Factories that move bins between packing and assembly lines want to stop pushing trolleys. They need a mobile robot with a powered roller conveyor on top: it drives up to a line, takes a bin aboard, carries it to another station and hands it over. The buyer runs its own fleet, and its technicians do the repairs on the shop floor without a hoist.

Each robot serves lines of one height for months, then moves to another area. It backs away from every line, so it must notice obstacles behind it as well as ahead. Anyone nearby must be able to stop it, and a lost supply must stop it too. It works on dry, smooth floors among people.

This is a middle-priced product, made 200 times a year. The maker is a general equipment builder with metalworking, plastics, assembly and electronics shops, and it buys in castings, mouldings, extrusions and drives as needed.

| Need | Target or limit |
|---|---|
| Payload | 100 kg |
| Bin | 600 x 400 mm, short side first |
| Bin askew at handover | 10 mm and 1 degree |
| Height of the lines | 800 to 980 mm |
| Top speed | 1.2 m/s |
| Running time on a charge | 8 h at a mean draw of 75 W |
| Own mass | 60 kg |
| Width, for 700 mm aisles | 640 mm at most |
| Length | 800 mm at most |
| Ramps and sills | 5 %, 5 mm |
| Stop from top speed, laden, down a ramp, even if the supply fails | 1.4 m |
| Battery change | one person, 15 minutes, robot standing |
| Protection | IP20 |

---

**What the floor asks for**

I start with forces. My mass tally comes to about 69 kg. I size for 168 kg laden, which is within 1 % of that. A 5 % ramp pulls with 168 x 9.81 x 0.05 = 82 N, and rolling drag adds about 33 N. Accelerating at 0.5 m/s2 takes another 84 N. The drive therefore needs 115 N steadily and about 200 N in bursts.

Two driven wheels in the middle let the robot turn on the spot, with a castor near each corner. Inline gearmotors of about 130 mm would fill 260 of the 306 mm between the tyres, exactly where a low battery belongs. Hub motors leave that space free. At 6 N m each on a 173 mm tyre they give 139 N continuously, and 18 N m is there for peaks.

Rigidly mounted wheels fail at the foot of a ramp. With castors 273 mm ahead and behind, a wheel there hangs 273 x 0.05 / 2 = 7 mm in the air. So each wheel slides vertically, 10 mm down and 12 mm up. Rockers would put payload on the tyres, but only a sill needs that grip, and a run-up can take its place. Two 2.36 N/mm springs compressed 32 mm, plus about 51 N of wheel and carrier, press each tyre down with 202 N. At a friction of 0.6 the pair passes 242 N.

Each milled carrier runs on two ground 12 mm rods in ball bushes; the rods must also be hardened, which the model doesn't call for yet. The tyre stands 41.5 mm outboard of the rods, so 259 N at full bump puts 259 x 41.5 / 40 / 2 = 134 N on a bush. Braking in a turn adds about 240 N at right angles and 110 N in line, which makes about 340 N against a rating of 410 N.

**Keeping a tall load upright**

With the deck raised I put the laden centre of gravity at 0.86 m. The castors carry 1648 - 404 = 1244 N on a half track of 146 mm, so the inner pair lifts at 1244 x 0.146 / (168 x 0.86) = 1.26 m/s2. A load 75 mm off centre brings that down to 0.75, and castors trailing inward to about 0.53. The controller therefore allows 0.5 m/s2 sideways, turn and cross slope together. That is only 6 % below the worst case, on an estimated centre of gravity: it must be measured before release, and the castors set wider if it lies higher.

This favours weight near the floor. The chassis is a 3 mm S355 plate with welded ribs 30 and 40 mm high. Aluminium would be lighter, but steel keeps its strength at the welds and sits where ballast helps. The load path stays near the ends: deck posts 221 mm from the middle, pillars at 205 and castors at 273.

**Height without a lift**

A motor lift would move a few times a year and add perhaps 15 kg. Fixed legs are lightest, but every change of line needs new ones. I choose four 40 x 40 slotted posts in extruded sleeves, each clamped by a hand lever. They set the roller tops from 788 to 1000 mm, and 123 mm of post stays inside at the top.

With the bin at its stop and pushed to one side, the worst post carries about 400 N. A lever at 4 N m pulls an M6 stud with roughly 3.3 kN, so two faces at a friction of 0.15 hold 1 kN. A long spring under each post floats the empty deck near mid-travel, and about 115 N moves it to either end.

**The conveyor**

The lane is 450 mm wide. A 400 mm bin turned by 1 degree and shifted by 10 mm reaches 200 + 5 + 10 = 215 mm from the middle, inside the 225 available. Seven 50.8 mm rollers at 76 mm pitch keep at least three under the bin when half of it has left the deck.

The rollers clear the frame's underside by only 28 mm, so a gearmotor with a chain would hang in the open gap above the body and need a guard of its own. Instead, the middle roller contains its motor, gearbox and brake, and ribbed belts take the drive to the other six. Acetal blocks fill the belt loops to keep fingers out.

The pull while a load comes aboard is limited by the robot, not the motor. Empty, its castors keep 265 N; with them trailing inward it nods at 265 x 0.247 / 1.0 = 65 N. The limit must lie below that, so the roller needs less than 65 x 0.0254 = 1.65 N m of the 2.7 rated. Whether such a pull, under 7 % of a full bin's weight, draws it aboard is to be tested; if not, the line must push. A padded bar ahead of the end plate takes the bin's knock into the side frames.

**Seeing backward**

A scanner in the nose sees only forward, and two at opposite corners double the cost. I open a slot right round the robot instead. Its plates stand 44 mm apart, which just takes a 42 mm lidar, and four slim spacers carry everything above. Cables cross the slot in one duct, placed on the lidar's line to a rear spacer, so it adds little blind area and the view straight behind stays open. The rated scanners asked for below undo the saving; if they can also navigate, lidar and slot may go.

**Making 200 a year**

Laser-cut, bent and rolled sheet suits most pieces, because a change costs no tool. The base cover has a sloping shoulder and is vacuum formed in ABS; its walls lean 3.5 degrees to leave the tool. An injection mould of that size wouldn't pay. The tablet frame is sintered nylon for the same reason. The sleeve earns its own extrusion die, since 800 are needed a year and the section includes bore and screw ports. Motors, castors, bushes, belts and most electronics are bought; the power board and the deck board are our own. The cost isn't added up yet, so a middle price isn't shown.

**Power, stopping and cables**

Eight hours at 75 W is 600 Wh. A 25.2 V, 30 Ah pack holds 756 Wh.

Either of two stop buttons opens two loops to a safety relay. The driver then brakes with up to 10 N m a wheel, and spring-applied brakes of 8 N m close 2 s later, or at once if the supply fails. These give 185 N. Down the ramp 103 N remain, and the robot stops in 1.2² x 168 / (2 x 103) = 1.17 m.

Sheet guards wall the wheels off from the wiring, and the leads pass in lidded ducts on the guards' backs. The deck cable climbs inside one post's slot, with a loop in the body for the height travel.

**Assembly and repair**

The chassis is welded and reamed first, then takes castors and bench-built wheel struts. Guards, pillars, lidar plate, cover, body, posts and deck follow upward. Battery, power board and wheel driver go in last, from below, on three trays. The battery on its tray is 75 mm high and slides out under the 80 mm hem after four screws. A side hatch reaches the computer, safety relay, camera and, under a lid, the lidar. Castors and hub wheels come out downward, so the robot has to be jacked up for them.

**Check against the brief**

None of the changes asked for below is in the model yet; those under payload, stopping, IP20 and sensing hold up its release.

- Payload: missed in a hard stop, otherwise to be tested. Standing, with the load centred, a castor carries about 311 N of its 736. In an emergency stop in a turn, with the load off centre, I reckon with about 850 N for a moment, which is above that rating. It needs castors for at least 100 kg. If these stand taller and lift the chassis, the wheel carriers must reach down by as much, or the tyres lose their grip.
- Bin and misalignment: met, with 10 mm to spare a side. Against its stop the bin overhangs the deck frames by 88 mm.
- Line height: met, 788 to 1000 mm. Taller castors may lift it by 12 mm at most, or the lowest line is missed.
- Speed: not shown yet. The pull suffices, 115 N needed up the ramp against 139 N rated, with drag taken as 2 % of the weight. But 1.2 m/s also takes 132 rpm, which the motor's maker has to confirm under load and on a low battery.
- Running time: 10 h by calculation with a new pack, but 756 x 0.8 / 75 = 8.1 h with one aged to 80 %, so more draw needs a larger pack; the mean draw is to be tested with the new scanners running.
- Mass: missed, about 69 kg. No cheap change takes out 9 kg and keeps the ballast: can the buyer live with 69 and what the new scanners and castors add?
- Width and length: met, 572 mm with the guides set fully out, and 713 mm. The deck corners sweep a circle of 0.79 m, and those of a bin at its stop and centred across the lane 0.82 m, so it can't turn round in a 700 mm aisle: has the buyer room for that elsewhere?
- Ramp: met straight up and down; the brakes hold 2.2 times its pull. Across it, the slope alone takes 0.49 of the 0.5 m/s2 allowed sideways, so the robot mustn't turn there. Sill: to be tested. It needs a run-up at 0.3 m/s, since the tyres can't push laden castors over from rest.
- Stopping: to be tested. It takes 1.17 m by calculation, but 1.4 m if the brakes need 0.1 s to close. Brakes of 10 N m are needed: 231 N, which the tyres pass if a test shows a friction of at least 0.57, and 0.12 + 1.25² x 168 / (2 x 149) = 1.0 m. Empty, with the deck raised, I expect the robot to nod onto its suspension stops. The stronger brakes make that worse, so tipping has to be worked out first, and the castors may have to move apart. One stop button is at the rear. With that alone, someone in front would have to reach past the bin, so a second stands on top of the left deck frame, near its front end, in the same two loops.
- Battery change: to be tested; the screws need a short key under a low belly, and the castors at one end must point fore and aft to let the 202 mm wide tray pass.
- Repair without a hoist: to be tested. A 173 mm wheel passes upright under the 80 mm hem only with the robot jacked up by 93 mm, and places for the jack have to be worked out.
- IP20: missed. Vents of 14 mm above the lidar slot would pass a 12.5 mm probe, so they are 10 mm wide; fifteen a side open 15 x 10 = 150 mm, against 154 for eleven of the wider ones. Narrow slots still hold back more air, so the computer's temperature has to be tested. A lid shuts the well over the lidar, and 12 mm slots lighten the chassis plate. But at both ends of each wheel guard a gap of 29 x 37 mm stays open under the long rib's flange. It needs a cover, which at the front must let the hub cable through, and its plug when a wheel is changed.
- Sensing behind: met only in the lidar's plane, some 240 mm above the floor, and not behind the spacers and the cable duct. Lower or overhanging obstacles at the rear go unseen, since the camera and the ultrasonic sensors face forward. The lidar serves navigation and isn't wired to the safety relay, so it doesn't count as rated protection of people. Rated scanners for both directions need a safety controller in place of that relay, which would wait for its reset button after every stop, and a depth camera must watch the rear; room and cost have to be worked out.

design.py (build123d, millimetres) builds the pieces and their assembly, and ends with product, the parts list, where each made piece names the folder of its shop programs. Its other words: bodies: what moves as one, the first standing still; joins: how the copies of a body hold; joints: a tree, each at 0 in the pose drawn; stops: copies that meet at the end of a range; couples: gears, screws, belts and cables; rolls: how it runs on the floor; springs: their two ends; cables: drawn only; order: each copy with the way it comes from, and how far; show: about six seconds of the product at work; along: threaded on before the wire is fixed; carries: the load of its use; yearly: how many are made in a year; spec: the ratings, loads, sizes and flows of such a product; drives: what moves each axis; tools: tool points with their payload. Part 1 of 4:

FILE: design.py
"""Mobile robot with a roller conveyor top. x across, y along with the tablet at -y, z up; origin on the floor between the drive wheels."""

import math
from functools import cache

from build123d import *


# Stock
THIN, SHEET, STOUT, PLATE, THICK, HEAVY = 1.52, 1.9, 2.66, 3.04, 4.76, 12.7
END_THREAD = 16  # depth of M8 in the end of a bar
RELIEF = 0.5  # a flange stops this short of its neighbour's bend

# Outlines in plan: half width, half length, corner radius, turn of the bowed end and side, half flats at end and side, flat between arcs
BASE_PLAN = (235.5, 356.5, 94, 7.5, 3.7, 40, 20, 0)
BODY_PLAN = (221, 328, 85, 9.3, 4, 50, 20, 3)  # short flats between the rolled arcs

# Castors
CASTOR_X, CASTOR_Y, CASTOR_H = 146, 273, 87
CASTOR_D, CASTOR_W, CASTOR_TREAD, CASTOR_TRAIL = 75, 50, 20, 26
CHEEK_D, CHEEK_T, CHEEK_GAP, CHEEK_GROOVE, CHEEK_GROOVE_PITCH, CHEEK_TILT = 56, 8, 1, 1.5, 14, 20
CASTOR_COLLAR, CASTOR_YOKE = 4, (30, 6.5)
CASTOR_STEM, CASTOR_PAD, WELD_NUT_PILOT = 20, 58, 12.5  # M10

# Hub wheels and suspension
WHEEL_D, WHEEL_W, WHEEL_X, TYRE_SHOULDER = 173, 45, 153, 10
AXLE_Z = WHEEL_D / 2
AXLE_D, AXLE_FLAT, AXLE_OUT = 16, 6.5, 35
ROD_D, ROD_X, ROD_Y, ROD_L, ROD_PLAY = 12, WHEEL_X - 19, 55, 117, 0.01  # 12 g6
ROD_PILOT, PILOT_PLAY, PILOT_L, ROD_STUD, ROD_TAP = 8.5, 0.02, 2.8, 14, 10
ROD_FLATS, ROD_FLAT_W, ROD_FLAT_Z = 10, 7, 107.5
DROOP, BUMP, DROOP_PAD = 10, 12, 8  # the foot of a 5 % ramp takes 7 of droop; the stop catches a sideways lean at 1.8 degrees
BUSH_D, BUSH_L, BUSH_PLAY, BUSH_SPACER, BUSH_SHOULDER, BUSH_FLOAT = 21, 30, 0.02, (16.6, 20.637, 10), (14, 2.5), 0.2  # ball bush LM12UU
CIRCLIP_T, CIRCLIP_GROOVE = 1, (22, 1.1)  # DIN 472, 21 x 1
CARRIER_W, CARRIER_L, CARRIER_H, CARRIER_NOSE, CLAMP_GAP = 32, 140, 76, 52, 0.5
CAP_BOLTS, CAP_THREAD, LEAD_IN = [(x, y) for x in (-8, 8) for y in (-17, 17)], 15, 0.5
BRIDGE_W, BRIDGE_H, BRIDGE_SCREW_Y = 31.75, 9.525, 42
# Two springs of 2.36 N/mm and its own weight press each wheel down with 202 N: 155 at full droop, 259 at full bump. Empty, the castors keep 265 N, and 150 over a bump
SPRING_WIRE, SPRING_D, SPRING_COILS, SPRING_FITTED, SPRING_FREE = 2.5, 26, 13, 65, 97
SPRING_Y, SPRING_POCKET, SPRING_SEAT = 21, 28, 2

# Chassis
CHASSIS_Z, CHASSIS_INSET = CASTOR_H, 8
FLOOR_Z = CHASSIS_Z + PLATE
RIB_X, LONG_RIB_L, RIB_H, RIB_FLANGE, RIB_BEND = 82, 624, 40, 23, 6
RIB_Y, CROSS_RIB_L, CROSS_RIB_H, RIB_LAP = 240, 380, 30, 15
TAB_L, TAB_H, TAB_PLAY = 20, 2.5, 0.4
LONG_TABS, CROSS_TABS = (-290, -110, 110, 290), (-170, 0, 170)
BELLY, TRAY_W, TRAY_SCREW_X, TRAY_NOTCH = (156, 466), 202, 93, (18, 86)  # battery, power board and driver come out downward, each on its tray
BATTERY_TRAY, DRIVER_TRAY, POWER_TRAY = (-130, 130, (-70, 70)), (131, 246, (150, 222)), (-246, -131, (-222, -150))  # from, to and screws, in y
TRAY_Z = CHASSIS_Z - PLATE
HUB_CLIP, DECK_CLIP, CLIP_T, CLIP_REACH, CLIP_POST_L = (99, 108), (80, -114), 1.2, 11, 16
HUB_CABLE, DECK_CABLE, PLUG_WAY = 6, 7.5, 20  # the deck cable's plugs are 16 x 11, and pass a hole of 20
PILLAR_X, PILLAR_Y, PILLAR_D, PILLAR_H, PILLAR_THREAD = 145, 205, 19.05, 122, 18
WHEEL_BAY, CARRIER_BAY, BAY_R = (116, WHEEL_D + 16), (90, CARRIER_NOSE + 24), 10
TRIM_WALL, TRIM_LIP, TRIM_GRIP, TRIM_LEG = 1, 3, 0.6, 25
GUARD_X, GUARD_OUT, GUARD_Y, GUARD_H, GUARD_CORNER, GUARD_WAY = 107, 220, 96, 118, 22, 7
GUARD_FOOT, GUARD_FOOT_AT, GUARD_FOOT_SCREWS, GUARD_SCREW_Y = (60, 22), 180, (40, 0), 109
WIRING_DUCT, WIRING_WALL, WIRING_Z, WIRING_SCREWS, WIRING_SLOT, WIRING_PITCH = (25, 170, 25), 1.2, 184.5, (0, 125), 4, 12.5
LIGHTENING = [((12, 64), [(x, y) for x in (145, 165, 185) for y in (-150, 150)]), ((12, 56), [(x, -292) for x in range(-60, 61, 20)])]  # too narrow for a 12.5 probe
BATTERY, BATTERY_PLAY, BATTERY_PAD, BATTERY_PAD_FITTED = (152, 220, 72), 1.5, (100, 28, 6), 4  # 75 high on its tray, so it slides out under the hem of the standing robot
STRAP_Y, STRAP_W, STRAP_LIP = 80, 30, 18
RETAINER_Z = CHASSIS_Z + BATTERY[2] + BATTERY_PAD_FITTED
DRIVER, DRIVER_AT, DRIVER_HOLES = (150, 97, 31), (0, 183), (140, 60)
POWER_BOARD, POWER_BOARD_AT, POWER_BOARD_HOLES = (140, 90), (0, -183), (130, 80)
POWER_PLUGS = {"supply": (-50, 34), "coil": (-30, 35), "battery": (-12, 35), "driver": (20, 35), "left sonar": (36, 35), "right sonar": (52, 35),
               "computer": (-5, 0), "deck": (4, -13), "safety": (-45, -27), "power": (-25, -36), "receiver": (0, -36), "reset": (25, -36)}
BOARD_T, BOARD_R, STANDOFF_L, VOLTS, FULL_VOLTS = 1.6, 3, 10, 25.2, 29.4
CONTACTOR_AT, FUSE_AT, BREAKER_AT, ROUTER_AT = (-150, 145), (-125, -150), (-180, -150), (0, 285)
CONTACTOR_HOLES, FUSE_HOLES, BREAKER_HOLES, ROUTER_HOLES, ROCKER = (60, 0), (0, 68), (0, 42), (104, 0), (16, 30)
CONTACTOR, FUSE, ROUTER, WELL_PLAY = (42, 44, 46), (24, 52, 24), (86, 56, 24), 1  # each stands in a hole of the chassis on its flange, and comes out downward
FLANGE_T, TERMINAL_H = 2, 6

# Base cover and lidar slot
LIDAR_PLATE_Z, LIDAR_PLATE_INSET = FLOOR_Z + PILLAR_H, 48
HAND_HOLE, HAND_HOLE_PITCH = (110, 90), 200
SLOT_FLOOR_Z = LIDAR_PLATE_Z + PLATE
COVER_WALL, COVER_Z, COVER_DRAFT, COVER_STEP_Z = 2.8, 80, 3.5, 189
COVER_TOP = SLOT_FLOOR_Z + COVER_WALL
COVER_BLENDS = (7, 2.5, 6.5, 8)
COVER_SHOULDER = [(10.5, 192), (11, 195.5), (34, COVER_TOP)]  # inset and z of the points above the step
LINER_T, LINER_INSET = 3, 40
LINER_SCREWS = [(sx * x, sy * y) for x, y in ((174, 86), (174, 101), (162, 207), (159, 229)) for sx in (-1, 1) for sy in (-1, 1)]
SPACER_AF, SPACER_H, SPACER_STUD, STUD_RELIEF = 14.287, 44, 18, (6.2, 2.5)
BUTTON_X, BUTTON_Z, BUTTON_HOLE = 13, 177, 16
RECEIVER_Z, RECEIVER_HOLE = 124, 16
CONTACT, CONTACT_ZS, CONTACT_STUD_X = (68, 8), (109, 143), 24
SONAR_X, SONAR_Z = 25, 150
LIDAR_Y, LIDAR_D, LIDAR_H, LIDAR_HOLES, LIDAR_FOOT, LIDAR_WELL = 243, 62, 42, (75, 0), (86, 30), 92
LIDAR_LID, LIDAR_LID_AT, LIDAR_LID_HOLES = (124, 76), (0, 239), (110, 0)
DUCT_Y, DUCT_D, DUCT_SEAT, DUCT_BORE, DUCT_PLAY = -152, 34.925, 30, 25, 0.2
DUCT_AT = (round(PILLAR_X * (LIDAR_Y - DUCT_Y) / (LIDAR_Y + PILLAR_Y)), DUCT_Y)  # on the lidar's ray to a rear spacer, so that it sees straight behind

# Body
TOP_PLATE_Z = SLOT_FLOOR_Z + SPACER_H
BAY_Z = TOP_PLATE_Z + THICK
BAND_H, WALL_H, SEAM_GAP = 35, 293, 0.2
WALL_Z = TOP_PLATE_Z + BAND_H
LID_Z = WALL_Z + WALL_H
BODY_END = BODY_PLAN[1]
VESA, VESA_Z = 75, 432  # VESA 75, M4
BRACKET_W, BRACKET_H, BRACKET_FOOT, BRACKET_SCREW = 100, 220, 48, (35, 38)
CAMERA_WINDOW, CAMERA_SCREW_X = (64, 20), 41
COMPUTER, COMPUTER_AT, COMPUTER_HOLES = (150, 110, 48), (0, 20), (166, 80)
SPEAKER_AT, SPEAKER_HOLES = (0, 160), (60, 0)
SAFETY, SAFETY_AT, SAFETY_HOLES = (99, 22.5, 114), (-135, -140), (114, 0)
VENTS, VENT, VENT_PITCH, VENT_X = 15, (90, 10), 17, 145
HATCH, HATCH_R, HATCH_GAP, HATCH_SCREW_Y, FINGER_NOTCH = (280, 210), 10, 0.5, 110, (36, 10)  # flush in the left side
WELD_TAB, WELD_TAB_LAP, WELD_TAB_HOLE = (30, 36), 14, 26

# Tablet; heights from the middle of its mount
TABLET, TABLET_UP = (180, 240, 7.5), 6
HOLDER, HOLDER_R, HOLDER_BEZEL = (194, 262, 18), 12, 2.9
HOLDER_WINDOW, HOLDER_SCREW, HOLDER_SINK = (174, 232), (78, -122.5), 4
MOUNT, MOUNT_TAB, MOUNT_TAB_X = (172, 252), (12, 18), 31
PAD_T, PAD_FREE, KEY, KEY_GRIP = 2.7, 4, (12, 4.4, 7), 0.6
SCALLOP, SIDE_SCALLOPS, TOP_SCALLOPS = 3, [(-82, 64), (0, 64), (82, 64)], [(-53, 22), (0, 40), (53, 22)]  # depth in the holder's back edge; middle and length of each
USB_SHELL, USB_GRIP, USB_TAIL = (8.25, 2.4, 6.65), (12, 9.5, 14), (6, 14)  # USB-C, angled toward the back
TABLET_FOOT, TABLET_SLIDE, PORT_W = TABLET_UP - TABLET[1] / 2, MOUNT_TAB[1] + 2, 14
USB_Y = TABLET_FOOT - USB_GRIP[1] / 2

# Posts and beams: 40 series, slot 8
PROFILE, PROFILE_R, PROFILE_CORE = 40, 4.5, 6.8
SLOT_W, SLOT_LIP, SLOT_FLOOR = 8.2, 4.3, 7.75
POST_X, POST_Y = 183, 221
POST_L, POST_PLAY, PORT_THREAD, CORE_THREAD, CAP_SINK = 335, 0.4, 14, 24, 11.2
SLEEVE, SLEEVE_L, SLEEVE_CAP, SLEEVE_PORTS = (45, 78), 401, 5, (29, 63)
SLEEVE_TOP = BAY_Z + SLEEVE_L + SLEEVE_CAP
SLEEVE_NOTCH, SLEEVE_NOTCH_W = 314, 14  # the deck cable's plug passes this slit edgewise, and the cable rides in it, 3 clear of either edge
CABLE_IN_SLOT, CABLE_IN_POST, CABLE_IN_BEAM, SLOT_COVER_L = 11.75, 322, 17.5, 290
LOWER, RAISE = 82, 130
POST_TOP = SLEEVE_TOP + LOWER
# With the levers open the empty deck, 210 N, floats on a spring under each post; 115 N move it to either end
LIFT_WIRE, LIFT_D, LIFT_COILS, LIFT_FREE = 2.1, 35.5, 20, 375
LIFT_FITTED = SLEEVE_L + SLEEVE_CAP + LOWER - POST_L
LEVER_Z, LEVER_L, LEVER_STUD, LEVER_WASHER = 648, 45, 30, (6.4, 18, 1.6)
NUT_L, NUT_END = 22, 8
STOP_Z = LEVER_Z - NUT_END - RAISE - 3.5  # its head meets the lever's slot nut
BEAM_L, BEAM_CAP = 562, 4
CAP_PIN, CAP_PIN_L, BEAM_COUNTERBORE = 7, 10, 14

# Deck; heights from the underside of the frames
DECK_Z = POST_TOP + PROFILE
LANE, FRAME_W, FRAME_H, FRAME_L = 450, 60, 100, 540
END_SCREW_X, END_SCREW_ZS = 33.5, (13, 83)
FRAME_BOLT_X, COVER_SCREW = 20, (47, 120)
ROLLERS, ROLLER_PITCH, ROLLER_Z, ROLLER_D, ROLLER_WALL = 7, 76, 53, 50.8, 1.2
ROLLER_YS = [(k - ROLLERS // 2) * ROLLER_PITCH for k in range(ROLLERS)]
SHAFT_BAR, BEARING_BORE, BEARING_D, BEARING_W, JOURNAL = 14.287, 12, 28, 8, 14  # bearing 6001
SEAT_GRIP, JOURNAL_PLAY, END_FLOAT, SHAFT_HOLE = 0.02, 0.02, 0.2, 8.4  # the turning ring is pressed, the standing one slips on
HEAD_GAP, HEAD_LIP, HEAD_SEAT, HEAD_SPIGOT, HEAD_GRIP, BELT_HEAD_L = 3, 3, 48.7, 16, 0.08, 32
PULLEY_D, RIB_PITCH, GROOVES, GROOVE_FIRST, GROOVE_DEPTH, GROOVE_ROOT = 43, 2.34, 9, 5.5, 1.9, 0.7  # profile PJ
HEAD_END = LANE / 2 - HEAD_GAP
TUBE_L = 2 * HEAD_END - HEAD_LIP - BELT_HEAD_L
TIE_D, TIE_Y, TIE_Z = 15.875, 114, 16
NIP_GUARD, NIP_GAP, NIP_SCREWS, NIP_THREAD = (36, 25), 3, (0, 18), 13
STOP_BAR, STOP_BAR_AT, STOP_BAR_HOLES, STOP_BAR_THREAD = (12.7, 25.4), (-258.6, 81.7), (0, 11), 12  # 3.7 from the last roller
STOP_PAD = (440, 16, 10)
NIP_YS = [y + ROLLER_PITCH / 2 for y in ROLLER_YS[:-1]]
STUD_FLATS, TORQUE_ARM_W = 10, 26
SENSOR_Y, SENSOR_Z, SENSOR_SCREWS, WEB_HOLE = 190, 86, [(-9, -10), (9, -10)], (190, 20)
SENSOR_BACK, SENSOR_D, SENSOR_WINDOW = 25, 14, (18, 7)  # the sensors' blind 20 mm lie inside the frame
END_H, END_R, BOX_W, BOX_D = 144, 10, 442, 53
END_Y = -FRAME_L / 2 - SHEET
BOX_SCREW_XS, BOX_SCREW_Y, END_HOLE, GLAND_AT = (-170, 0, 170), 28, (200, 23), (POST_X - CABLE_IN_SLOT, 22)
DECK_BOARD, DECK_BOARD_AT, DECK_BOARD_HOLES = (110, 70), (100, 80), (100, 60)
DECK_PLUGS = {"base": (25, -24), "controller": (-30, -24), "stop": (-35, 22), "front stop": (-35, 8), "rear sensor": (42, 0), "front sensor": (42, 14)}
CONTROLLER, CONTROLLER_AT, CONTROLLER_HOLES = (120, 70, 22), (-100, 80), (110, 50)
GUIDE_L, GUIDE_H, GUIDE_Z, GUIDE_FLARE, GUIDE_FLARE_L, GUIDE_BEND, GUIDE_SET = 526, 30, 108, 7, 70, 200, 10
GUIDE_STUD_Y, GUIDE_STUD_Z, GUIDE_SLOT = 150, 125, (-10, 9)
ANGLE_X, ANGLE_W, ANGLE_H, ANGLE_FOOT, ANGLE_SCREW = 12, 40, 43, 39, (23, 12)
FRONT_STOP_AT, STOP_NOTCH = (40, -215), 32  # on the left side cover; the frame under it is notched for the button's nut

LOW, HIGH = (Align.CENTER, Align.CENTER, Align.MIN), (Align.CENTER, Align.CENTER, Align.MAX)
PITCH = {3: 0.5, 4: 0.7, 5: 0.8, 6: 1, 8: 1.25, 10: 1.5, 12: 1.75}
CLEAR = {3: 3.4, 4: 4.5, 5: 5.5, 6: 6.6, 8: 9, 10: 11, 12: 12.5}
CLINCH_HOLE, STANDOFF_HOLE, CLIP_POST_HOLE = 5.4, 4.2, 7.1


# ---------------------------------------------------------------- Sketches and features that many pieces share

def grid(size, at=(0, 0)):
    """The two or four corners of a hole pattern."""
    return sorted({(at[0] + sx * size[0] / 2, at[1] + sy * size[1] / 2) for sx in (-1, 1) for sy in (-1, 1)})


def corners(x, y):
    return grid((2 * x, 2 * y))


def bows(plan):
    """Radii of a plan's bowed end and side."""
    width, length, corner, end_turn, side_turn, end_flat, side_flat, between = plan
    sa, ca, sb, cb = (f(math.radians(t)) for t in (end_turn, side_turn) for f in (math.sin, math.cos))
    across = width - end_flat - between * (ca + sb) - corner * (cb - sa)
    along = length - side_flat - between * (sa + cb) - corner * (ca - sb)
    det = sa * sb - (1 - ca) * (1 - cb)
    return (across * sb - along * (1 - cb)) / det, (along * sa - across * (1 - ca)) / det


def outline(plan, inset=0):
    """Plan of base or body: bowed ends and sides that run into round corners, drawn in by inset."""
    _, length, corner, end_turn, side_turn, end_flat, side_flat, between = plan
    end_r, side_r = bows(plan)
    end = [(end_flat * 2, 0), (end_r, end_turn), (between, 0), (corner, 90 - end_turn - side_turn), (between, 0), (side_r, side_turn)]
    with BuildSketch() as sketch:
        with BuildLine():
            here, way = Vector(-end_flat, length - inset), Vector(1, 0)
            for size, turn in (end + [(side_flat * 2, 0)] + end[:0:-1]) * 2:
                if size:
                    edge = JernArc(here, way, size - inset, -turn) if turn else Line(here, here + way * size)
                    here, way = edge @ 1, edge % 1
        make_face()
    return Face(Wire([edge.reversed() for edge in sketch.wire().order_edges()[::-1]])) if sketch.face().normal_at().Z < 0 else sketch.face()


def folded(points, t, radius=None):
    """Section of a bent sheet whose middle line runs through the points; the inside radius is one thickness unless given."""
    points = [Vector(*p) for p in points]
    ways = [(b - a).normalized() for a, b in zip(points, points[1:])]
    left = [Vector(-w.Y, w.X) * t / 2 for w in ways]
    with BuildSketch() as sketch:
        with BuildLine():
            for side in (1, -1):
                here = points[0] + left[0] * side
                for k, knee in enumerate(points[1:-1]):
                    back = ((radius or t) + t / 2) * math.tan(math.radians(ways[k].get_angle(ways[k + 1])) / 2)
                    start, end = knee - ways[k] * back + left[k] * side, knee + ways[k + 1] * back + left[k + 1] * side
                    Line(here, start)
                    TangentArc(start, end, tangent=ways[k])
                    here = end
                Line(here, points[-1] + left[-1] * side)
            Line(points[0] + left[0], points[0] - left[0])
            Line(points[-1] + left[-1], points[-1] - left[-1])
        make_face()
    return sketch.sketch


def half_section(points):
    """Half section of a round piece, as (radius, z), ready to revolve about z."""
    with BuildSketch(Plane.XZ) as sketch:
        with BuildLine():
            Polyline(*points, close=True)
        make_face()
    return sketch.sketch


def holes(d, spots, depth, plane=Plane.XY):
    """Holes that reach depth to both sides of the plane."""
    with Locations(plane), Locations(*spots):
        Cylinder(d / 2, 2 * depth, mode=Mode.SUBTRACT)


def tapped(d, spots, depth, plane):
    """Blind threads that go in from the plane, with the tap drill's run-out."""
    with Locations(plane), Locations(*spots):
        Cylinder(d / 2, depth, align=HIGH, mode=Mode.SUBTRACT)
        Cylinder(round(d - PITCH[d] + 0.01, 1) / 2, depth + 3 * PITCH[d], align=HIGH, mode=Mode.SUBTRACT)


def block(xs, ys, zs, mode=Mode.ADD):
    """A box between limits."""
    with Locations(tuple(sum(v) / 2 for v in (xs, ys, zs))):
        Box(*(abs(b - a) for a, b in (xs, ys, zs)), mode=mode)


def span(size, at=0):
    return at - size / 2, at + size / 2


def facing(at, way, x=None):
    """The place at a point whose z points the given way."""
    return Plane(at, x_dir=x, z_dir=way)


UP, DOWN, RIGHT, LEFT, FORE, AFT = (0, 0, 1), (0, 0, -1), (1, 0, 0), (-1, 0, 0), (0, 1, 0), (0, -1, 0)


def cover_face(z, x=0, end=-1):
    """The place on the leaning flat at an end of the base cover; its z points outward."""
    lean = math.radians(COVER_DRAFT)
    return facing((x, end * (BASE_PLAN[1] - (z - COVER_Z) * math.tan(lean)), z), (0, end * math.cos(lean), math.sin(lean)), (-end, 0, 0))


def left_wall(y, z):
    """The place on the bowed left side of the body's wall; its z points outward, its y up."""
    radius = bows(BODY_PLAN)[1]
    turn = math.copysign(math.asin((abs(y) - BODY_PLAN[6]) / radius), y)
    return facing((radius * (1 - math.cos(turn)) - BODY_PLAN[0], y, z), (-math.cos(turn), math.sin(turn), 0), (-math.sin(turn), -math.cos(turn), 0))


BUTTONS = [cover_face(BUTTON_Z, x) for x in (-BUTTON_X, BUTTON_X)]
SONARS = [cover_face(SONAR_Z, x, 1) for x in (-SONAR_X, SONAR_X)]
CONTACT_STUDS = [cover_face(z, x) for z in CONTACT_ZS for x in (-CONTACT_STUD_X, CONTACT_STUD_X)]
PILLARS, RODS, CASTORS = corners(PILLAR_X, PILLAR_Y), corners(ROD_X, ROD_Y), corners(CASTOR_X, CASTOR_Y)
BRIDGE_SCREWS, LIDAR_SCREWS = corners(ROD_X, BRIDGE_SCREW_Y), grid(LIDAR_HOLES, (0, LIDAR_Y))
SLEEVES = corners(POST_X, POST_Y - POST_PLAY)
POWER_BOARD_SCREWS = grid(POWER_BOARD_HOLES) + [(-10, -24), (10, 24)]
POWER_STANDOFFS = [(POWER_BOARD_AT[0] + x, POWER_BOARD_AT[1] + y) for x, y in POWER_BOARD_SCREWS]
HATCH_SCREWS = grid((2 * HATCH_SCREW_Y, HATCH[1] - 2 * (WELD_TAB_HOLE - WELD_TAB_LAP)), (0, WALL_H / 2))
BRACKET_SCREWS = corners(BRACKET_SCREW[0], BODY_END - SHEET - BRACKET_SCREW[1])


# ---------------------------------------------------------------- Skin of the base and body

def cover_form(wall=0, hem=COVER_Z):
    """The solid under the base cover's outer face, or under a face that lies wall inside it, down to the hem."""
    slope, reach = math.tan(math.radians(COVER_DRAFT)), 60
    with BuildSketch() as section:
        with BuildLine():
            Polyline((-20 * slope, COVER_Z - 20), ((COVER_STEP_Z - COVER_Z) * slope, COVER_STEP_Z), *COVER_SHOULDER, (2 * reach, COVER_TOP), (2 * reach, COVER_Z - 20), close=True)
        make_face()
        for (_, z), radius in zip([(0, COVER_STEP_Z), *COVER_SHOULDER], COVER_BLENDS):
            fillet([v for v in section.vertices() if abs(v.Y - z) < 0.01 and v.X < reach and v.X > 0][:1], radius)
        if wall:
            offset(amount=-wall)
        with Locations((reach, hem)):
            Rectangle(2 * reach, COVER_TOP, align=(Align.MAX, Align.MIN), mode=Mode.INTERSECT)
    with BuildPart() as form:
        across = facing((-BASE_PLAN[5], BASE_PLAN[1], 0), LEFT, AFT)
        sweep(across * section.sketch, outline(BASE_PLAN).outer_wire())
        extrude(Pos(0, 0, hem) * outline(BASE_PLAN, reach), COVER_TOP - wall - hem)
    return form.part


COVER_CUTS = [(SPACER_AF + 4, PILLARS), (12, BRIDGE_SCREWS), (CLEAR[4] + 0.5, LINER_SCREWS), (LIDAR_WELL, [(0, LIDAR_Y)]), (DUCT_D + 3, [DUCT_AT])]
COVER_DRILLINGS = [(BUTTON_HOLE + 0.5, BUTTONS + SONARS), (RECEIVER_HOLE + 0.5, [cover_face(RECEIVER_Z)]), (CLEAR[3], CONTACT_STUDS)]


@cache
def make_base_cover():
    with BuildPart() as cover:
        add(cover_form())
        add(cover_form(COVER_WALL), mode=Mode.SUBTRACT)
        for d, spots in COVER_CUTS:
            holes(d, spots, 10, Plane.XY.offset(COVER_TOP))
        for d, planes in COVER_DRILLINGS:
            with Locations(*planes):
                Cylinder(d / 2, 20, mode=Mode.SUBTRACT)
    return cover.part


@cache
def make_slot_liner():
    with BuildPart() as liner:
        extrude(outline(BASE_PLAN, LINER_INSET), LINER_T)
        for d, spots in COVER_CUTS:
            if spots is not BRIDGE_SCREWS:
                holes(d, spots, LINER_T)
    return liner.part


@cache
def make_charging_strip():
    with BuildPart() as strip:
        with BuildSketch():
            SlotOverall(*CONTACT)
        extrude(amount=THIN)
        holes(3, corners(CONTACT_STUD_X, 0), THIN)
    return strip.part


def hoop(height, seam=True):
    """The body's outline in rolled sheet, with its welded seam in the middle of the left side."""
    with BuildPart() as shell:
        extrude(outline(BODY_PLAN), height)
        extrude(outline(BODY_PLAN, SHEET), height, mode=Mode.SUBTRACT)
        if seam:
            block((-BODY_PLAN[0] - 1, 0), span(SEAM_GAP), (0, height), Mode.SUBTRACT)
    return shell.part


@cache
def make_body_band():
    with BuildPart() as band:
        add(hoop(BAND_H))
    return band.part


def tablet_port(middle):
    """The slot in which the tablet's lead rides as the holder slides onto its mount."""
    with BuildSketch(Plane.XZ) as sketch, Locations((0, middle + USB_Y + TABLET_SLIDE / 2)):
        SlotCenterToCenter(TABLET_SLIDE, PORT_W, rotation=90)
    return sketch.sketch


def closed_wall():
    middle = VESA_Z - WALL_Z
    with BuildPart() as wall:
        add(hoop(WALL_H))
        holes(CLEAR[4], grid((VESA, VESA), (0, middle)), BODY_END, Plane.XZ)
        extrude(Pos(0, -BODY_END) * tablet_port(middle), 5, both=True, mode=Mode.SUBTRACT)
        with BuildSketch(Plane.XZ.offset(-BODY_END)), Locations((0, middle)):  # the depth camera looks out here
            RectangleRounded(*CAMERA_WINDOW, 4)
        extrude(amount=5, mode=Mode.SUBTRACT)
    return wall.part


def hatch_outline(gap=0):
    with BuildSketch(Plane.YZ) as sketch, Locations((0, WALL_H / 2)):
        RectangleRounded(HATCH[0] - 2 * gap, HATCH[1] - 2 * gap, HATCH_R - gap)
    return sketch.sketch


@cache
def make_body_wall():
    with BuildPart() as wall:
        add(closed_wall())
        extrude(hatch_outline(), -BODY_PLAN[0] - 1, mode=Mode.SUBTRACT)
    return wall.part


@cache
def make_body_hatch():
    """Computer, safety relay, speaker, camera, lidar and the top plate's four bolts are reached through it; a fingertip in the notch tips it out."""
    with BuildPart() as hatch:
        add(hoop(WALL_H, False))
        extrude(hatch_outline(HATCH_GAP), -BODY_PLAN[0] - 1, mode=Mode.INTERSECT)
        with BuildSketch(Plane.YZ), Locations((0, (WALL_H + HATCH[1]) / 2 - HATCH_GAP)):
            RectangleRounded(FINGER_NOTCH[0], 2 * FINGER_NOTCH[1], 6)
        extrude(amount=-BODY_PLAN[0] - 1, mode=Mode.SUBTRACT)
        with Locations(*[left_wall(y, z) for y, z in HATCH_SCREWS]):
            Cylinder(CLEAR[4] / 2, 10, mode=Mode.SUBTRACT)
    return hatch.part


@cache
def make_weld_tab():
    """Welded at y = 0 inside the wall, the band and the end box."""
    with BuildPart() as tab:
        with BuildSketch() as blank:
            Rectangle(*WELD_TAB, align=(Align.CENTER, Align.MIN))
            fillet(blank.vertices().group_by(Axis.Y)[-1], 6)
        extrude(amount=PLATE)
        holes(CLINCH_HOLE, [(0, WELD_TAB_HOLE)], PLATE)
    return tab.part


@cache
def make_body_lid():
    with BuildPart() as lid:
        with BuildSketch():
            add(outline(BODY_PLAN))
            with Locations(*SLEEVES):
                RectangleRounded(SLEEVE[0] + 1.5, SLEEVE[1] + 1.5, 4.5, mode=Mode.SUBTRACT)
        extrude(amount=SHEET)
    return lid.part


# ---------------------------------------------------------------- Tablet: z points out of the body's wall, y up

TABLET_BACK = 2 * PLATE + PAD_T
HOLDER_FRONT = TABLET_BACK + TABLET[2] + HOLDER_BEZEL
USB_SOCKET = facing((0, TABLET_FOOT, TABLET_BACK + TABLET[2] / 2), FORE, RIGHT)
TABLET_KEYS = [((TABLET[0] / 2, 83), (1, 0)), ((TABLET[0] / 2, 68), (1, 0)), ((64, TABLET[1] / 2 + TABLET_UP), (0, 1))]


def key_places():
    return [facing((x, y, TABLET_BACK + TABLET[2] / 2 - 1), (*way, 0), (way[1], -way[0], 0)) for (x, y), way in TABLET_KEYS]


@cache
def make_tablet_frame():
    width, height, depth = HOLDER
    back = HOLDER_FRONT - depth
    with BuildPart() as frame:
        with BuildSketch(Plane.XY.offset(back)):
            RectangleRounded(width, height, HOLDER_R)
        extrude(amount=depth)
        fillet(frame.edges().group_by(Axis.Z)[-1], 2.5)
        with BuildSketch(Plane.XY.offset(back)), Locations((0, TABLET_UP)):
            RectangleRounded(TABLET[0] + 0.8, TABLET[1] + 0.8, 6)
        extrude(amount=depth - HOLDER_BEZEL, mode=Mode.SUBTRACT)
        block(span(MOUNT[0] + 2), (-height / 2, TABLET_FOOT + 10), (back, 2 * PLATE), Mode.SUBTRACT)  # slides down over the mount
        block(span(PORT_W), (TABLET_FOOT - USB_GRIP[1] - 0.4, TABLET_FOOT), (back, HOLDER_FRONT - HOLDER_BEZEL), Mode.SUBTRACT)  # shuts the plug in
        for plane, scallops, reach in ((Plane.YZ, SIDE_SCALLOPS, width), (Plane.XZ.offset(-height / 2), TOP_SCALLOPS, 10)):
            with BuildSketch(plane):
                for middle, length in scallops:
                    with Locations((middle, back)):
                        SlotOverall(length, 2 * SCALLOP)
            extrude(amount=reach, both=True, mode=Mode.SUBTRACT)
        with BuildSketch(Plane.XY.offset(HOLDER_FRONT)), Locations((0, TABLET_UP)):
            RectangleRounded(*HOLDER_WINDOW, 3)
            with Locations((0, 7 - HOLDER_WINDOW[1] / 2)):  # guard round the home key
                Circle(10, mode=Mode.SUBTRACT)
                Circle(7.5)
        extrude(amount=-HOLDER_BEZEL, mode=Mode.SUBTRACT)
        for x in (-MOUNT_TAB_X, MOUNT_TAB_X):
            block(span(MOUNT_TAB[0] + 1, x), (0, height), span(PLATE + 0.6, 1.5 * PLATE), Mode.SUBTRACT)
        for place in key_places():
            with BuildSketch(place):
                SlotOverall(*KEY[:2])
            extrude(amount=10, mode=Mode.SUBTRACT)
        with Locations((0, HOLDER_SCREW[1], HOLDER_FRONT)):
            with Locations((-HOLDER_SCREW[0], 0), (HOLDER_SCREW[0], 0)):
                CounterBoreHole(CLEAR[3] / 2, 3.25, HOLDER_SINK)
            with Locations((41, 0)):  # microphone recess and speaker slots
                Cylinder(3.5, 2, mode=Mode.SUBTRACT)
            with Locations((60, 0)), GridLocations(4, 0, 5, 1):
                Box(2, 8, 3, mode=Mode.SUBTRACT)
    return frame.part


@cache
def make_tablet():
    with BuildPart() as tablet:
        with BuildSketch(Plane.XY.offset(TABLET_BACK)), Locations((0, TABLET_UP)):
            RectangleRounded(*TABLET[:2], 8)
        extrude(amount=TABLET[2])
        with BuildSketch(USB_SOCKET):
            SlotOverall(*USB_SHELL[:2])
        extrude(amount=USB_SHELL[2] + 0.3, mode=Mode.SUBTRACT)
    return tablet.part


@cache
def make_tablet_plug():
    """Its moulded tail keeps the lead off the edges of the wall and the bracket."""
    front = USB_SOCKET.origin.Z + 3.2
    with BuildPart() as plug:
        block(span(USB_GRIP[0]), span(USB_GRIP[1], USB_Y), (front - USB_GRIP[2], front))
        fillet(plug.edges().filter_by(Axis.Y), 2)
        with BuildSketch(USB_SOCKET):
            SlotOverall(*USB_SHELL[:2])
        extrude(amount=USB_SHELL[2])
        with Locations((0, USB_Y, front - USB_GRIP[2])):
            Cylinder(USB_TAIL[0] / 2, USB_TAIL[1], align=HIGH)
    return plug.part


@cache
def make_tablet_key():
    with BuildPart() as key:
        with BuildSketch():
            SlotOverall(KEY[0] + KEY_GRIP, KEY[1] + KEY_GRIP)
        extrude(amount=KEY[2])
    return key.part


@cache
def make_tablet_mount():
    with BuildPart() as mount:
        with BuildSketch() as blank:
            with Locations((0, -1.5)):
                RectangleRounded(MOUNT[0], MOUNT[1] + 3, 8)
            with Locations((-MOUNT_TAB_X, MOUNT[1] / 2), (MOUNT_TAB_X, MOUNT[1] / 2)):
                Rectangle(*MOUNT_TAB, align=(Align.CENTER, Align.MIN))
            fillet(blank.vertices().group_by(Axis.Y)[-1], 1.5)
            with GridLocations(0, 170, 1, 2):
                RectangleRounded(130, 50, 8, mode=Mode.SUBTRACT)
            with Locations((0, USB_Y)):  # the tablet's plug passes here
                Rectangle(PORT_W + 2, 2 * TABLET_SLIDE, mode=Mode.SUBTRACT)
        extrude(amount=PLATE)
        holes(CLEAR[4], grid((VESA, VESA)), PLATE)
        holes(3, [(x, HOLDER_SCREW[1]) for x in (-HOLDER_SCREW[0], HOLDER_SCREW[0])], PLATE)
    return mount.part


@cache
def make_tablet_spacer():
    with BuildPart() as spacer:
        with BuildSketch():
            RectangleRounded(VESA + 20, VESA + 20, 6)
        extrude(amount=PLATE)
        holes(CLEAR[4], grid((VESA, VESA)), PLATE)
    return spacer.part


@cache
def make_tablet_pad():
    with BuildPart() as pad:
        with BuildSketch():
            RectangleRounded(160, 110, 8)
        extrude(amount=PAD_FREE)
        holes(12, grid((VESA, VESA)), 5)
    return pad.part


# ---------------------------------------------------------------- Posts and beams

def profile_section():
    """Slotted profile 40 x 40, slot 8, with a core for M8."""
    half = PROFILE / 2
    side = [(SLOT_W / 2, half), (SLOT_W / 2, half - SLOT_LIP), (10.5, half - SLOT_LIP), (10.5, SLOT_FLOOR + 4.5), (6, SLOT_FLOOR)]
    with BuildSketch() as sketch:
        RectangleRounded(PROFILE, PROFILE, PROFILE_R)
        with PolarLocations(0, 4):
            Polygon(*side[::-1], *[(-x, y) for x, y in side], align=None, mode=Mode.SUBTRACT)
        with GridLocations(30.6, 30.6, 2, 2):
            RectangleRounded(5.6, 5.6, 2, mode=Mode.SUBTRACT)
        Circle(PROFILE_CORE / 2, mode=Mode.SUBTRACT)
    return sketch.sketch


def sleeve_section():
    """The post slides in the square bore; a slot and two screw ports lie at each end."""
    width, length = SLEEVE
    bore = PROFILE + 2 * POST_PLAY
    with BuildSketch() as sketch:
        RectangleRounded(width, length, 4)
        RectangleRounded(bore, bore, 3, mode=Mode.SUBTRACT)
        with GridLocations(0, length - 7, 1, 2):
            Rectangle(SLOT_W, 7, mode=Mode.SUBTRACT)
        with GridLocations(0, length - 18.5, 1, 2):
            RectangleRounded(18, 11.5, 1.5, mode=Mode.SUBTRACT)
        with GridLocations(31.5, 49.6, 2, 2):
            RectangleRounded(9, 4.4, 1, mode=Mode.SUBTRACT)
        with Locations(*grid(SLEEVE_PORTS)):
            Circle(2.1, mode=Mode.SUBTRACT)
        with GridLocations(width, 27.5, 2, 3):  # fine lines along the sides
            RegularPolygon(0.5, 4, mode=Mode.SUBTRACT)
    return sketch.sketch


SLEEVE_CAP_SCREWS = [grid(SLEEVE_PORTS)[0], grid(SLEEVE_PORTS)[-1]]
BEAM_BOLTS, BEAM_WAY = corners(POST_X, 0), (POST_X - CABLE_IN_BEAM, 0)


@cache
def make_sleeve():
    """The lever is at +y."""
    with BuildPart() as sleeve:
        extrude(sleeve_section(), SLEEVE_L)
        holes(5, grid(SLEEVE_PORTS), PORT_THREAD)
        holes(5, SLEEVE_CAP_SCREWS, PORT_THREAD, Plane.XY.offset(SLEEVE_L))
        holes(CLEAR[6], [(0, LEVER_Z - BAY_Z)], 5, Plane.XZ.offset(-PROFILE / 2 - 2))
        with BuildSketch(Plane.YZ.offset(PROFILE / 2)):
            SlotOverall(2 * SLEEVE_NOTCH, SLEEVE_NOTCH_W, rotation=90)
        extrude(amount=8, mode=Mode.SUBTRACT)
    return sleeve.part


@cache
def make_sleeve_cap():
    with BuildPart() as cap:
        with BuildSketch():
            RectangleRounded(*SLEEVE, 4)
            RectangleRounded(PROFILE + 2 * POST_PLAY, PROFILE + 2 * POST_PLAY, 3, mode=Mode.SUBTRACT)
        extrude(amount=SLEEVE_CAP)
        with Locations(Plane.XY.offset(SLEEVE_CAP)), Locations(*SLEEVE_CAP_SCREWS):
            CounterSinkHole(CLEAR[5] / 2, CAP_SINK / 2, counter_sink_angle=90)
    return cap.part


@cache
def make_post():
    """Its top is at z = 0 and the lever's slot at +y."""
    with BuildPart() as post:
        extrude(profile_section(), -POST_L)
        holes(8, [(0, 0)], CORE_THREAD)
        holes(4, [(0, STOP_Z - POST_TOP)], SLOT_FLOOR, Plane.XZ.offset(-SLOT_FLOOR))
    return post.part


@cache
def make_post_spring():
    with BuildPart() as spring:
        add(make_ring(LIFT_D - 2 * LIFT_WIRE, LIFT_D, LIFT_FITTED))
    return spring.part


@cache
def make_cross_beam():
    with BuildPart() as beam:
        extrude(Plane.YZ * profile_section(), BEAM_L / 2, both=True)
        holes(SLOT_W, BEAM_BOLTS, PROFILE)
        holes(PLUG_WAY, [BEAM_WAY], PROFILE)  # for the deck cable with its plug
        holes(BEAM_COUNTERBORE, BEAM_BOLTS, PROFILE / 2 - SLOT_FLOOR, Plane.XY.offset(PROFILE / 2))  # the bolts bear on the core
        for end in (-1, 1):
            holes(CAP_PIN, [(0, 0)], CAP_PIN_L + 2, Plane.YZ.offset(end * BEAM_L / 2))
    return beam.part


@cache
def make_beam_cap():
    with BuildPart() as cap:
        with BuildSketch():
            RectangleRounded(PROFILE, PROFILE, PROFILE_R)
        extrude(amount=BEAM_CAP)
        fillet(cap.edges().group_by(Axis.Z)[-1], 1)
        Cylinder(CAP_PIN / 2 + 0.04, CAP_PIN_L, align=HIGH)  # over its barbs
        chamfer(cap.edges().group_by(Axis.Z)[0], 0.8)
    return cap.part


@cache
def make_slot_cover():
    """A clip strip on a profile's face at y = 0: its sprung legs press on the slot's lips, and their barbs hook behind them."""
    leg = SLOT_W / 2 + 0.15
    side = [(leg + 0.7, 0.25), (leg + 0.7, 0), (leg, 0), (leg, -SLOT_LIP), (leg + 0.4, -SLOT_LIP), (leg - 0.4, -SLOT_LIP - 1.6), (leg - 0.8, -SLOT_LIP - 1.6), (leg - 0.8, -0.7)]
    with BuildPart() as cover:
        with BuildSketch():
            Polygon(*side[::-1], *[(-x, y) for x, y in side], align=None)
        extrude(amount=-SLOT_COVER_L)
    return cover.part


@cache
def make_clamp_lever():
    """Seats at z = 0; the arm lies along x. Its handle lifts and resets on the insert"""
    with BuildPart() as lever:
        for x, z, wide, high in ((0, 29.5, 11, 11), (0.3 * LEVER_L, 33.5, 9.5, 9), (0.65 * LEVER_L, 37, 9, 6.5), (LEVER_L, 40, 9, 5.5)):
            with BuildSketch(facing((x, 0, z), RIGHT, FORE)):
                Ellipse(wide / 2, high / 2)
        loft()
        fillet(lever.edges().group_by(Axis.X)[-1], 1.4)
        revolve(half_section([(0, -LEVER_STUD), (2.4, -LEVER_STUD), (3, 0.6 - LEVER_STUD), (3, 0), (5.5, 0), (5.5, 2), (4, 2.5), (4, 6), (7.3, 8), (6.5, 34), (5, 36.5), (0, 36.5)]), Axis.Z)
    return lever.part


# ---------------------------------------------------------------- Deck frames: the lane's face is at x = 0, the underside at z = 0

ANGLE_SCREWS = [(ANGLE_X + ANGLE_SCREW[0], y + dy) for y in (-GUIDE_STUD_Y, GUIDE_STUD_Y) for dy in (-ANGLE_SCREW[1], ANGLE_SCREW[1])]
COVER_SCREWS = [(COVER_SCREW[0], y) for y in (-COVER_SCREW[1], COVER_SCREW[1])]
FRAME_BOLTS = [(FRAME_BOLT_X, y) for y in (-POST_Y, POST_Y)]


def side_frame(rear):
    """A channel that opens outward, with closed ends; rear: the sign of y at the end plate."""
    t, top, end = SHEET, FRAME_H - SHEET, FRAME_L / 2
    with BuildPart() as frame:
        extrude(Plane.XZ * folded([(FRAME_W - 3, t / 2), (t / 2, t / 2), (t / 2, top - t / 2), (FRAME_W - 6, top - t / 2)], t), end - 2 * t - RELIEF, both=True)
        ends = folded([(FRAME_W - 4, t / 2 - end), (t / 2, t / 2 - end), (t / 2, end - t / 2), (FRAME_W - 4, end - t / 2)], t)
        extrude(Pos(0, 0, top / 2) * ends, top / 2 - 2 * t - RELIEF, both=True)
        holes(SHAFT_HOLE, [(y, ROLLER_Z) for y in ROLLER_YS] + [(-TIE_Y, TIE_Z), (TIE_Y, TIE_Z)], 5, Plane.YZ)
        holes(CLEAR[5], grid(STOP_BAR_HOLES, (-rear * STOP_BAR_AT[0], STOP_BAR_AT[1])), 5, Plane.YZ)
        holes(CLINCH_HOLE, [(END_SCREW_X, z) for z in END_SCREW_ZS], 5, Plane.XZ.offset(-rear * end))
        holes(20, [(rear * WEB_HOLE[0], WEB_HOLE[1])], 5, Plane.YZ)
        holes(CLEAR[6], FRAME_BOLTS, 5)
        holes(CLEAR[4], COVER_SCREWS, 5)
        holes(12, FRAME_BOLTS, 5, Plane.XY.offset(top))  # the key reaches the bolts through these
        holes(CLINCH_HOLE, ANGLE_SCREWS, 5, Plane.XY.offset(top))
    return frame.part


@cache
def make_belt_side_frame():
    with BuildPart() as frame:
        add(side_frame(-1))
        with BuildSketch(Plane.YZ), Locations((-SENSOR_Y, SENSOR_Z), (SENSOR_Y, SENSOR_Z)):
            SlotOverall(*SENSOR_WINDOW)
        extrude(amount=SHEET, mode=Mode.SUBTRACT)
        holes(STANDOFF_HOLE, [(y + dy, SENSOR_Z + dz) for y in (-SENSOR_Y, SENSOR_Y) for dy, dz in SENSOR_SCREWS], 5, Plane.YZ)
        holes(CLEAR[4], [at for y in NIP_YS for at in grid(NIP_SCREWS, (y, ROLLER_Z))], 5, Plane.YZ)
    return frame.part


@cache
def make_motor_side_frame():
    with BuildPart() as frame:
        add(side_frame(1))
        holes(CLEAR[12], [(0, ROLLER_Z)], 5, Plane.YZ)
        block((FRONT_STOP_AT[0] - STOP_NOTCH / 2, FRAME_W), span(STOP_NOTCH, FRONT_STOP_AT[1]), (FRAME_H - 2 * SHEET - 1, FRAME_H), Mode.SUBTRACT)
    return frame.part


@cache
def make_side_cover():
    t, out = SHEET, FRAME_W - SHEET / 2
    with BuildPart() as cover:
        extrude(Plane.XZ * folded([(FRAME_W - 22, 1.5 * t), (out, 1.5 * t), (out, FRAME_H - t / 2), (2, FRAME_H - t / 2)], t), FRAME_L / 2, both=True)
        holes(CLINCH_HOLE, COVER_SCREWS, 10)
        holes(CLEAR[4], ANGLE_SCREWS, 5, Plane.XY.offset(FRAME_H))
    return cover.part


@cache
def make_stop_side_cover():
    """The left one, which carries the front stop button."""
    with BuildPart() as cover:
        add(make_side_cover())
        holes(22.3, [FRONT_STOP_AT], 5, Plane.XY.offset(FRAME_H))
    return cover.part


END_SCREWS = [(side * (LANE / 2 + END_SCREW_X), z) for side in (-1, 1) for z in END_SCREW_ZS]
END_STANDOFFS = grid(DECK_BOARD_HOLES, DECK_BOARD_AT) + grid(CONTROLLER_HOLES, CONTROLLER_AT)
BOX_SCREWS = [(x, -BOX_SCREW_Y) for x in BOX_SCREW_XS]
BOX_TABS = grid((BOX_W - 2 * SHEET - WELD_TAB[0], 0), (0, END_H - SHEET))
BOX_TAB_SCREWS = [(x, z - WELD_TAB_HOLE) for x, z in BOX_TABS]

@cache
def make_end_plate():
    """Its outer face is at y = 0; a ledge along the bottom carries the end box."""
    t, ledge = SHEET, BOX_W - 16
    with BuildPart() as plate:
        with BuildSketch(Plane.XZ) as blank:
            Rectangle(LANE + 2 * FRAME_W, END_H, align=(Align.CENTER, Align.MIN))
            fillet(blank.vertices().group_by(Axis.Y)[-1], END_R)
            RectangleRounded(ledge + 6, 2 * (3 * t + 2), 1, mode=Mode.SUBTRACT)
        extrude(amount=-t)
        extrude(Plane.YZ * folded([(t / 2, 20), (t / 2, 1.5 * t), (-BOX_SCREW_Y - 12, 1.5 * t)], t), ledge / 2, both=True)
        holes(CLEAR[4], END_SCREWS + BOX_TAB_SCREWS, 5, Plane.XZ)
        holes(PLUG_WAY + 0.3, [GLAND_AT], 5, Plane.XZ)
        holes(STANDOFF_HOLE, END_STANDOFFS, 5, Plane.XZ)
        holes(20, [(-END_HOLE[0], END_HOLE[1]), END_HOLE], 5, Plane.XZ)
        holes(CLINCH_HOLE, BOX_SCREWS, 10)
    return plate.part


STOP_BUTTON_Y = -BOX_D / 2


@cache
def make_end_box():
    """Open toward y = 0."""
    t, side, back = SHEET, BOX_W / 2 - SHEET / 2, SHEET / 2 - BOX_D
    clear = 2 * t + RELIEF
    with BuildPart() as box:
        extrude(Plane.YZ * folded([(0, t / 2), (back, t / 2), (back, END_H - t / 2), (0, END_H - t / 2)], t), BOX_W / 2 - clear, both=True)
        extrude(Pos(0, 0, END_H / 2) * folded([(-side, 0), (-side, back), (side, back), (side, 0)], t), END_H / 2 - clear, both=True)
        for z in (t / 2, END_H - t / 2):  # top, bottom and sides reach out to close the corners
            block(span(BOX_W), (clear + 1 - BOX_D, 0), span(t, z))
        for x in (-side, side):
            block(span(t, x), (clear + 1 - BOX_D, 0), (t + RELIEF, END_H - t - RELIEF))
        holes(CLEAR[4], BOX_SCREWS, 5)
        holes(22.3, [(0, STOP_BUTTON_Y)], 5, Plane.XY.offset(END_H))
    return box.part


@cache
def make_side_guide():
    """It leads a light bin that comes in askew. Under a heavy one its tips spring back, 11 mm at 88 N, and the frame's web takes the bin."""
    t, end, knee = PLATE, GUIDE_L / 2, GUIDE_L / 2 - GUIDE_FLARE_L
    flare = t / 2 + GUIDE_FLARE_L * math.tan(math.radians(GUIDE_FLARE))
    with BuildPart() as guide:
        extrude(folded([(flare, -end), (t / 2, -knee), (t / 2, knee), (flare, end)], t, GUIDE_BEND), GUIDE_H, dir=UP)
        fillet([e for e in guide.edges() if abs(e.length - t) < 0.01 and abs(e.center().Y) > end - 1], 3)
    return guide.part


@cache
def make_guide_bracket():
    """Slotted upward for the guide's height and outward for the lane's width."""
    t, stud = STOUT, GUIDE_STUD_Z - FRAME_H
    with BuildPart() as angle:
        extrude(Plane.XZ * folded([(t / 2, ANGLE_H), (t / 2, t / 2), (ANGLE_FOOT, t / 2)], t), ANGLE_W / 2, both=True)
        fillet(angle.edges().filter_by(Axis.X).group_by(Axis.Z)[-1] + angle.edges().filter_by(Axis.Z).group_by(Axis.X)[-1], 4)
        with BuildSketch(Plane.YZ), Locations((0, stud + sum(GUIDE_SLOT) / 2)):
            SlotOverall(GUIDE_SLOT[1] - GUIDE_SLOT[0] + 6, CLEAR[6], rotation=90)
        extrude(amount=t, mode=Mode.SUBTRACT)
        with BuildSketch(), Locations((ANGLE_SCREW[0], 0)), GridLocations(0, 2 * ANGLE_SCREW[1], 1, 2):
            SlotOverall(2 * GUIDE_SET + 4, 4.3)
        extrude(amount=t, mode=Mode.SUBTRACT)
    return angle.part


# ---------------------------------------------------------------- Rollers, along z

@cache
def make_roller_tube():
    bore = ROLLER_D / 2 - ROLLER_WALL
    seat = [(ROLLER_D / 2, 0), (HEAD_SEAT / 2 + 0.3, 0), (HEAD_SEAT / 2, 0.3), (HEAD_SEAT / 2, HEAD_SPIGOT + 1), (bore, HEAD_SPIGOT + 1)]
    with BuildPart() as tube:
        revolve(half_section(seat + [(r, TUBE_L - z) for r, z in seat[::-1]]), Axis.Z)
    return tube.part


@cache
def make_roller_shaft():
    seat, shoulder = (BEARING_BORE - JOURNAL_PLAY) / 2, JOURNAL + END_FLOAT
    end = [(0, 0), (seat - 0.3, 0), (seat, 0.3), (seat, shoulder), (SHAFT_BAR / 2, shoulder)]
    with BuildPart() as shaft:
        revolve(half_section(end + [(r, LANE - z) for r, z in end[::-1]]), Axis.Z)
        tapped(8, [(0, 0)], END_THREAD, facing((0, 0, 0), DOWN))
        tapped(8, [(0, 0)], END_THREAD, facing((0, 0, LANE), UP))
    return shaft.part


GROOVE_FLANK = GROOVE_DEPTH * math.tan(math.radians(20))


def groove_places():
    """Depth of each belt groove below the head's outer end."""
    return [GROOVE_FIRST + k * RIB_PITCH for k in range(GROOVES)]


def head_outside(length, grooved):
    """From the outer end at z = 0 down to the end of the spigot."""
    spigot, flank, r = (HEAD_SEAT + HEAD_GRIP) / 2, GROOVE_ROOT / 2 + GROOVE_FLANK, PULLEY_D / 2
    points = [(ROLLER_D / 2 - 0.5, 0), (ROLLER_D / 2, -0.5)]
    if grooved:
        points = [(r - 0.5, 0), (r, -0.5)]
        for z in groove_places():
            points += [(r, flank - z), (r - GROOVE_DEPTH, GROOVE_ROOT / 2 - z), (r - GROOVE_DEPTH, -GROOVE_ROOT / 2 - z), (r, -flank - z)]
        points += [(r, HEAD_LIP - length), (ROLLER_D / 2, HEAD_LIP - length)]
    return points + [(ROLLER_D / 2, -length), (spigot, -length), (spigot, 1 - length - HEAD_SPIGOT), (spigot - 0.6, -length - HEAD_SPIGOT)]


def head_inside(length):
    """From the spigot's end up to the lip that holds the bearing."""
    seat, lip, wide, mouth = (BEARING_D - SEAT_GRIP) / 2, BEARING_D / 2 - 2, 17, -HEAD_LIP - BEARING_W - 1
    return [(wide, -length - HEAD_SPIGOT), (wide, mouth), (seat + 0.5, mouth), (seat, mouth + 0.5), (seat, -HEAD_LIP), (lip, -HEAD_LIP), (lip, 0)]


@cache
def make_plain_head():
    with BuildPart() as head:
        revolve(half_section(head_outside(HEAD_LIP, False) + head_inside(HEAD_LIP)), Axis.Z)
    return head.part


@cache
def make_belt_head():
    with BuildPart() as head:
        revolve(half_section(head_outside(BELT_HEAD_L, True) + head_inside(BELT_HEAD_L)), Axis.Z)
    return head.part


@cache
def make_belt():
    """Four ribs about z = 0, round two heads that lie on x."""
    r, high, slope = PULLEY_D / 2, 1.7, math.tan(math.radians(20))
    tip = GROOVE_ROOT / 2 + (GROOVE_DEPTH - high) * slope
    root, half = tip + (high + 0.1) * slope, 2 * RIB_PITCH
    points = [(r + 1.4, half), (r + 1.4, -half), (r + 0.1, -half)]
    for z in [(k - 1.5) * RIB_PITCH for k in range(4)]:
        points += [(r + 0.1, z - root), (r - high, z - tip), (r - high, z + tip), (r + 0.1, z + root)]
    section = Plane.XY.rotated((0, 0, 90)) * half_section(points + [(r + 0.1, half)])
    with BuildPart() as belt:
        for turn in (Rot(0, 0, 0), Pos(ROLLER_PITCH, 0, 0) * Rot(0, 0, 180)):
            add(turn * Solid.revolve(section.face(), 180, Axis.Z))
            extrude(turn * section, ROLLER_PITCH, dir=(turn * Pos(1, 0, 0)).position - turn.position)
    return belt.part


@cache
def make_motor_roller_core():
    """Fixed shaft, brushless motor, brake and planetary gearbox; the cable leaves through the stud at z = 0."""
    with BuildPart() as core:
        revolve(half_section([(3, -14), (5.4, -14), (6, -13.4), (6, 0), (8.5, 0), (8.5, 24), (22, 24), (22, 190), (21, 190), (21, 260), (7, 260),
                              (7, LANE), (0, LANE), (0, 20), (3, 20)]), Axis.Z)
        tapped(8, [(0, 0)], END_THREAD, facing((0, 0, LANE), UP))
        for side in (-1, 1):
            block((side * STUD_FLATS / 2, side * 7), span(14), (-14, -SHEET), Mode.SUBTRACT)
    return core.part


@cache
def make_torque_arm():
    """Sits on the flats of the motor roller's stud, and is held by the next roller's screw."""
    with BuildPart() as arm:
        with BuildSketch(), Locations((ROLLER_PITCH / 2, 0)):
            SlotCenterToCenter(ROLLER_PITCH, TORQUE_ARM_W)
        extrude(amount=THICK)
        with BuildSketch():
            Circle(CLEAR[12] / 2)
            Rectangle(STUD_FLATS + 0.3, 2 * CLEAR[12], mode=Mode.INTERSECT)
        extrude(amount=THICK, mode=Mode.SUBTRACT)
        holes(CLEAR[8], [(ROLLER_PITCH, 0)], THICK)
    return arm.part


@cache
def make_nip_guard():
    """Fills a belt's loop, so that no finger gets between belt and head."""
    height, depth = NIP_GUARD
    with BuildPart() as guard:
        with BuildSketch() as blank:
            Rectangle(ROLLER_PITCH, height)
            with GridLocations(ROLLER_PITCH, 0, 2, 1):
                Circle(PULLEY_D / 2 + NIP_GAP, mode=Mode.SUBTRACT)
            fillet(blank.vertices().filter_by(lambda v: abs(v.Y) > 1), 1)
        extrude(amount=depth)
        tapped(4, grid(NIP_SCREWS), NIP_THREAD, facing((0, 0, 0), DOWN, RIGHT))
    return guard.part


@cache
def make_motor_roller_tube():
    """With its belt head, plain head and the driver that the gearbox turns."""
    outer, inner, top = ROLLER_D / 2, ROLLER_D / 2 - ROLLER_WALL, LANE - HEAD_GAP
    head = [(r, top + z) for r, z in head_outside(BELT_HEAD_L, True)[:-3]]
    with BuildPart() as tube:
        revolve(half_section(head + [(outer, HEAD_GAP + 0.5), (outer - 0.5, HEAD_GAP), (8.55, HEAD_GAP), (8.55, 23.8), (inner, 23.8), (inner, 260.2), (7.05, 260.2), (7.05, 275),
                                     (inner, 275), (inner, top - BELT_HEAD_L - HEAD_SPIGOT), (7.05, top - BELT_HEAD_L - HEAD_SPIGOT), (7.05, top)]), Axis.Z)
    return tube.part


@cache
def make_deck_tie():
    with BuildPart() as tie:
        Cylinder(TIE_D / 2, LANE, align=LOW)
        tapped(8, [(0, 0)], END_THREAD, facing((0, 0, 0), DOWN))
        tapped(8, [(0, 0)], END_THREAD, facing((0, 0, LANE), UP))
    return tie.part


@cache
def make_stop_bar():
    """Covers the nip behind the last roller, and leads a load's knock into the frames' webs: 100 kg at 0.3 m/s give 1.8 kN through the pad, and 165 MPa."""
    with BuildPart() as bar:
        Box(*STOP_BAR, LANE, align=LOW)
        tapped(5, grid(STOP_BAR_HOLES), STOP_BAR_THREAD, facing((0, 0, 0), DOWN, RIGHT))
        tapped(5, grid(STOP_BAR_HOLES), STOP_BAR_THREAD, facing((0, 0, LANE), UP, RIGHT))
    return bar.part


@cache
def make_stop_pad():
    """Dense cellular polyurethane."""
    with BuildPart() as pad:
        with BuildSketch():
            RectangleRounded(*STOP_PAD[:2], 2)
        extrude(amount=STOP_PAD[2])
    return pad.part


# ---------------------------------------------------------------- Stop button, for a 22.3 panel hole

@cache
def make_stop_body():
    with BuildPart() as body:
        revolve(half_section([(0, -13), (11, -13), (11, 0), (14, 0), (14, 10), (0, 10)]), Axis.Z)
    return body.part
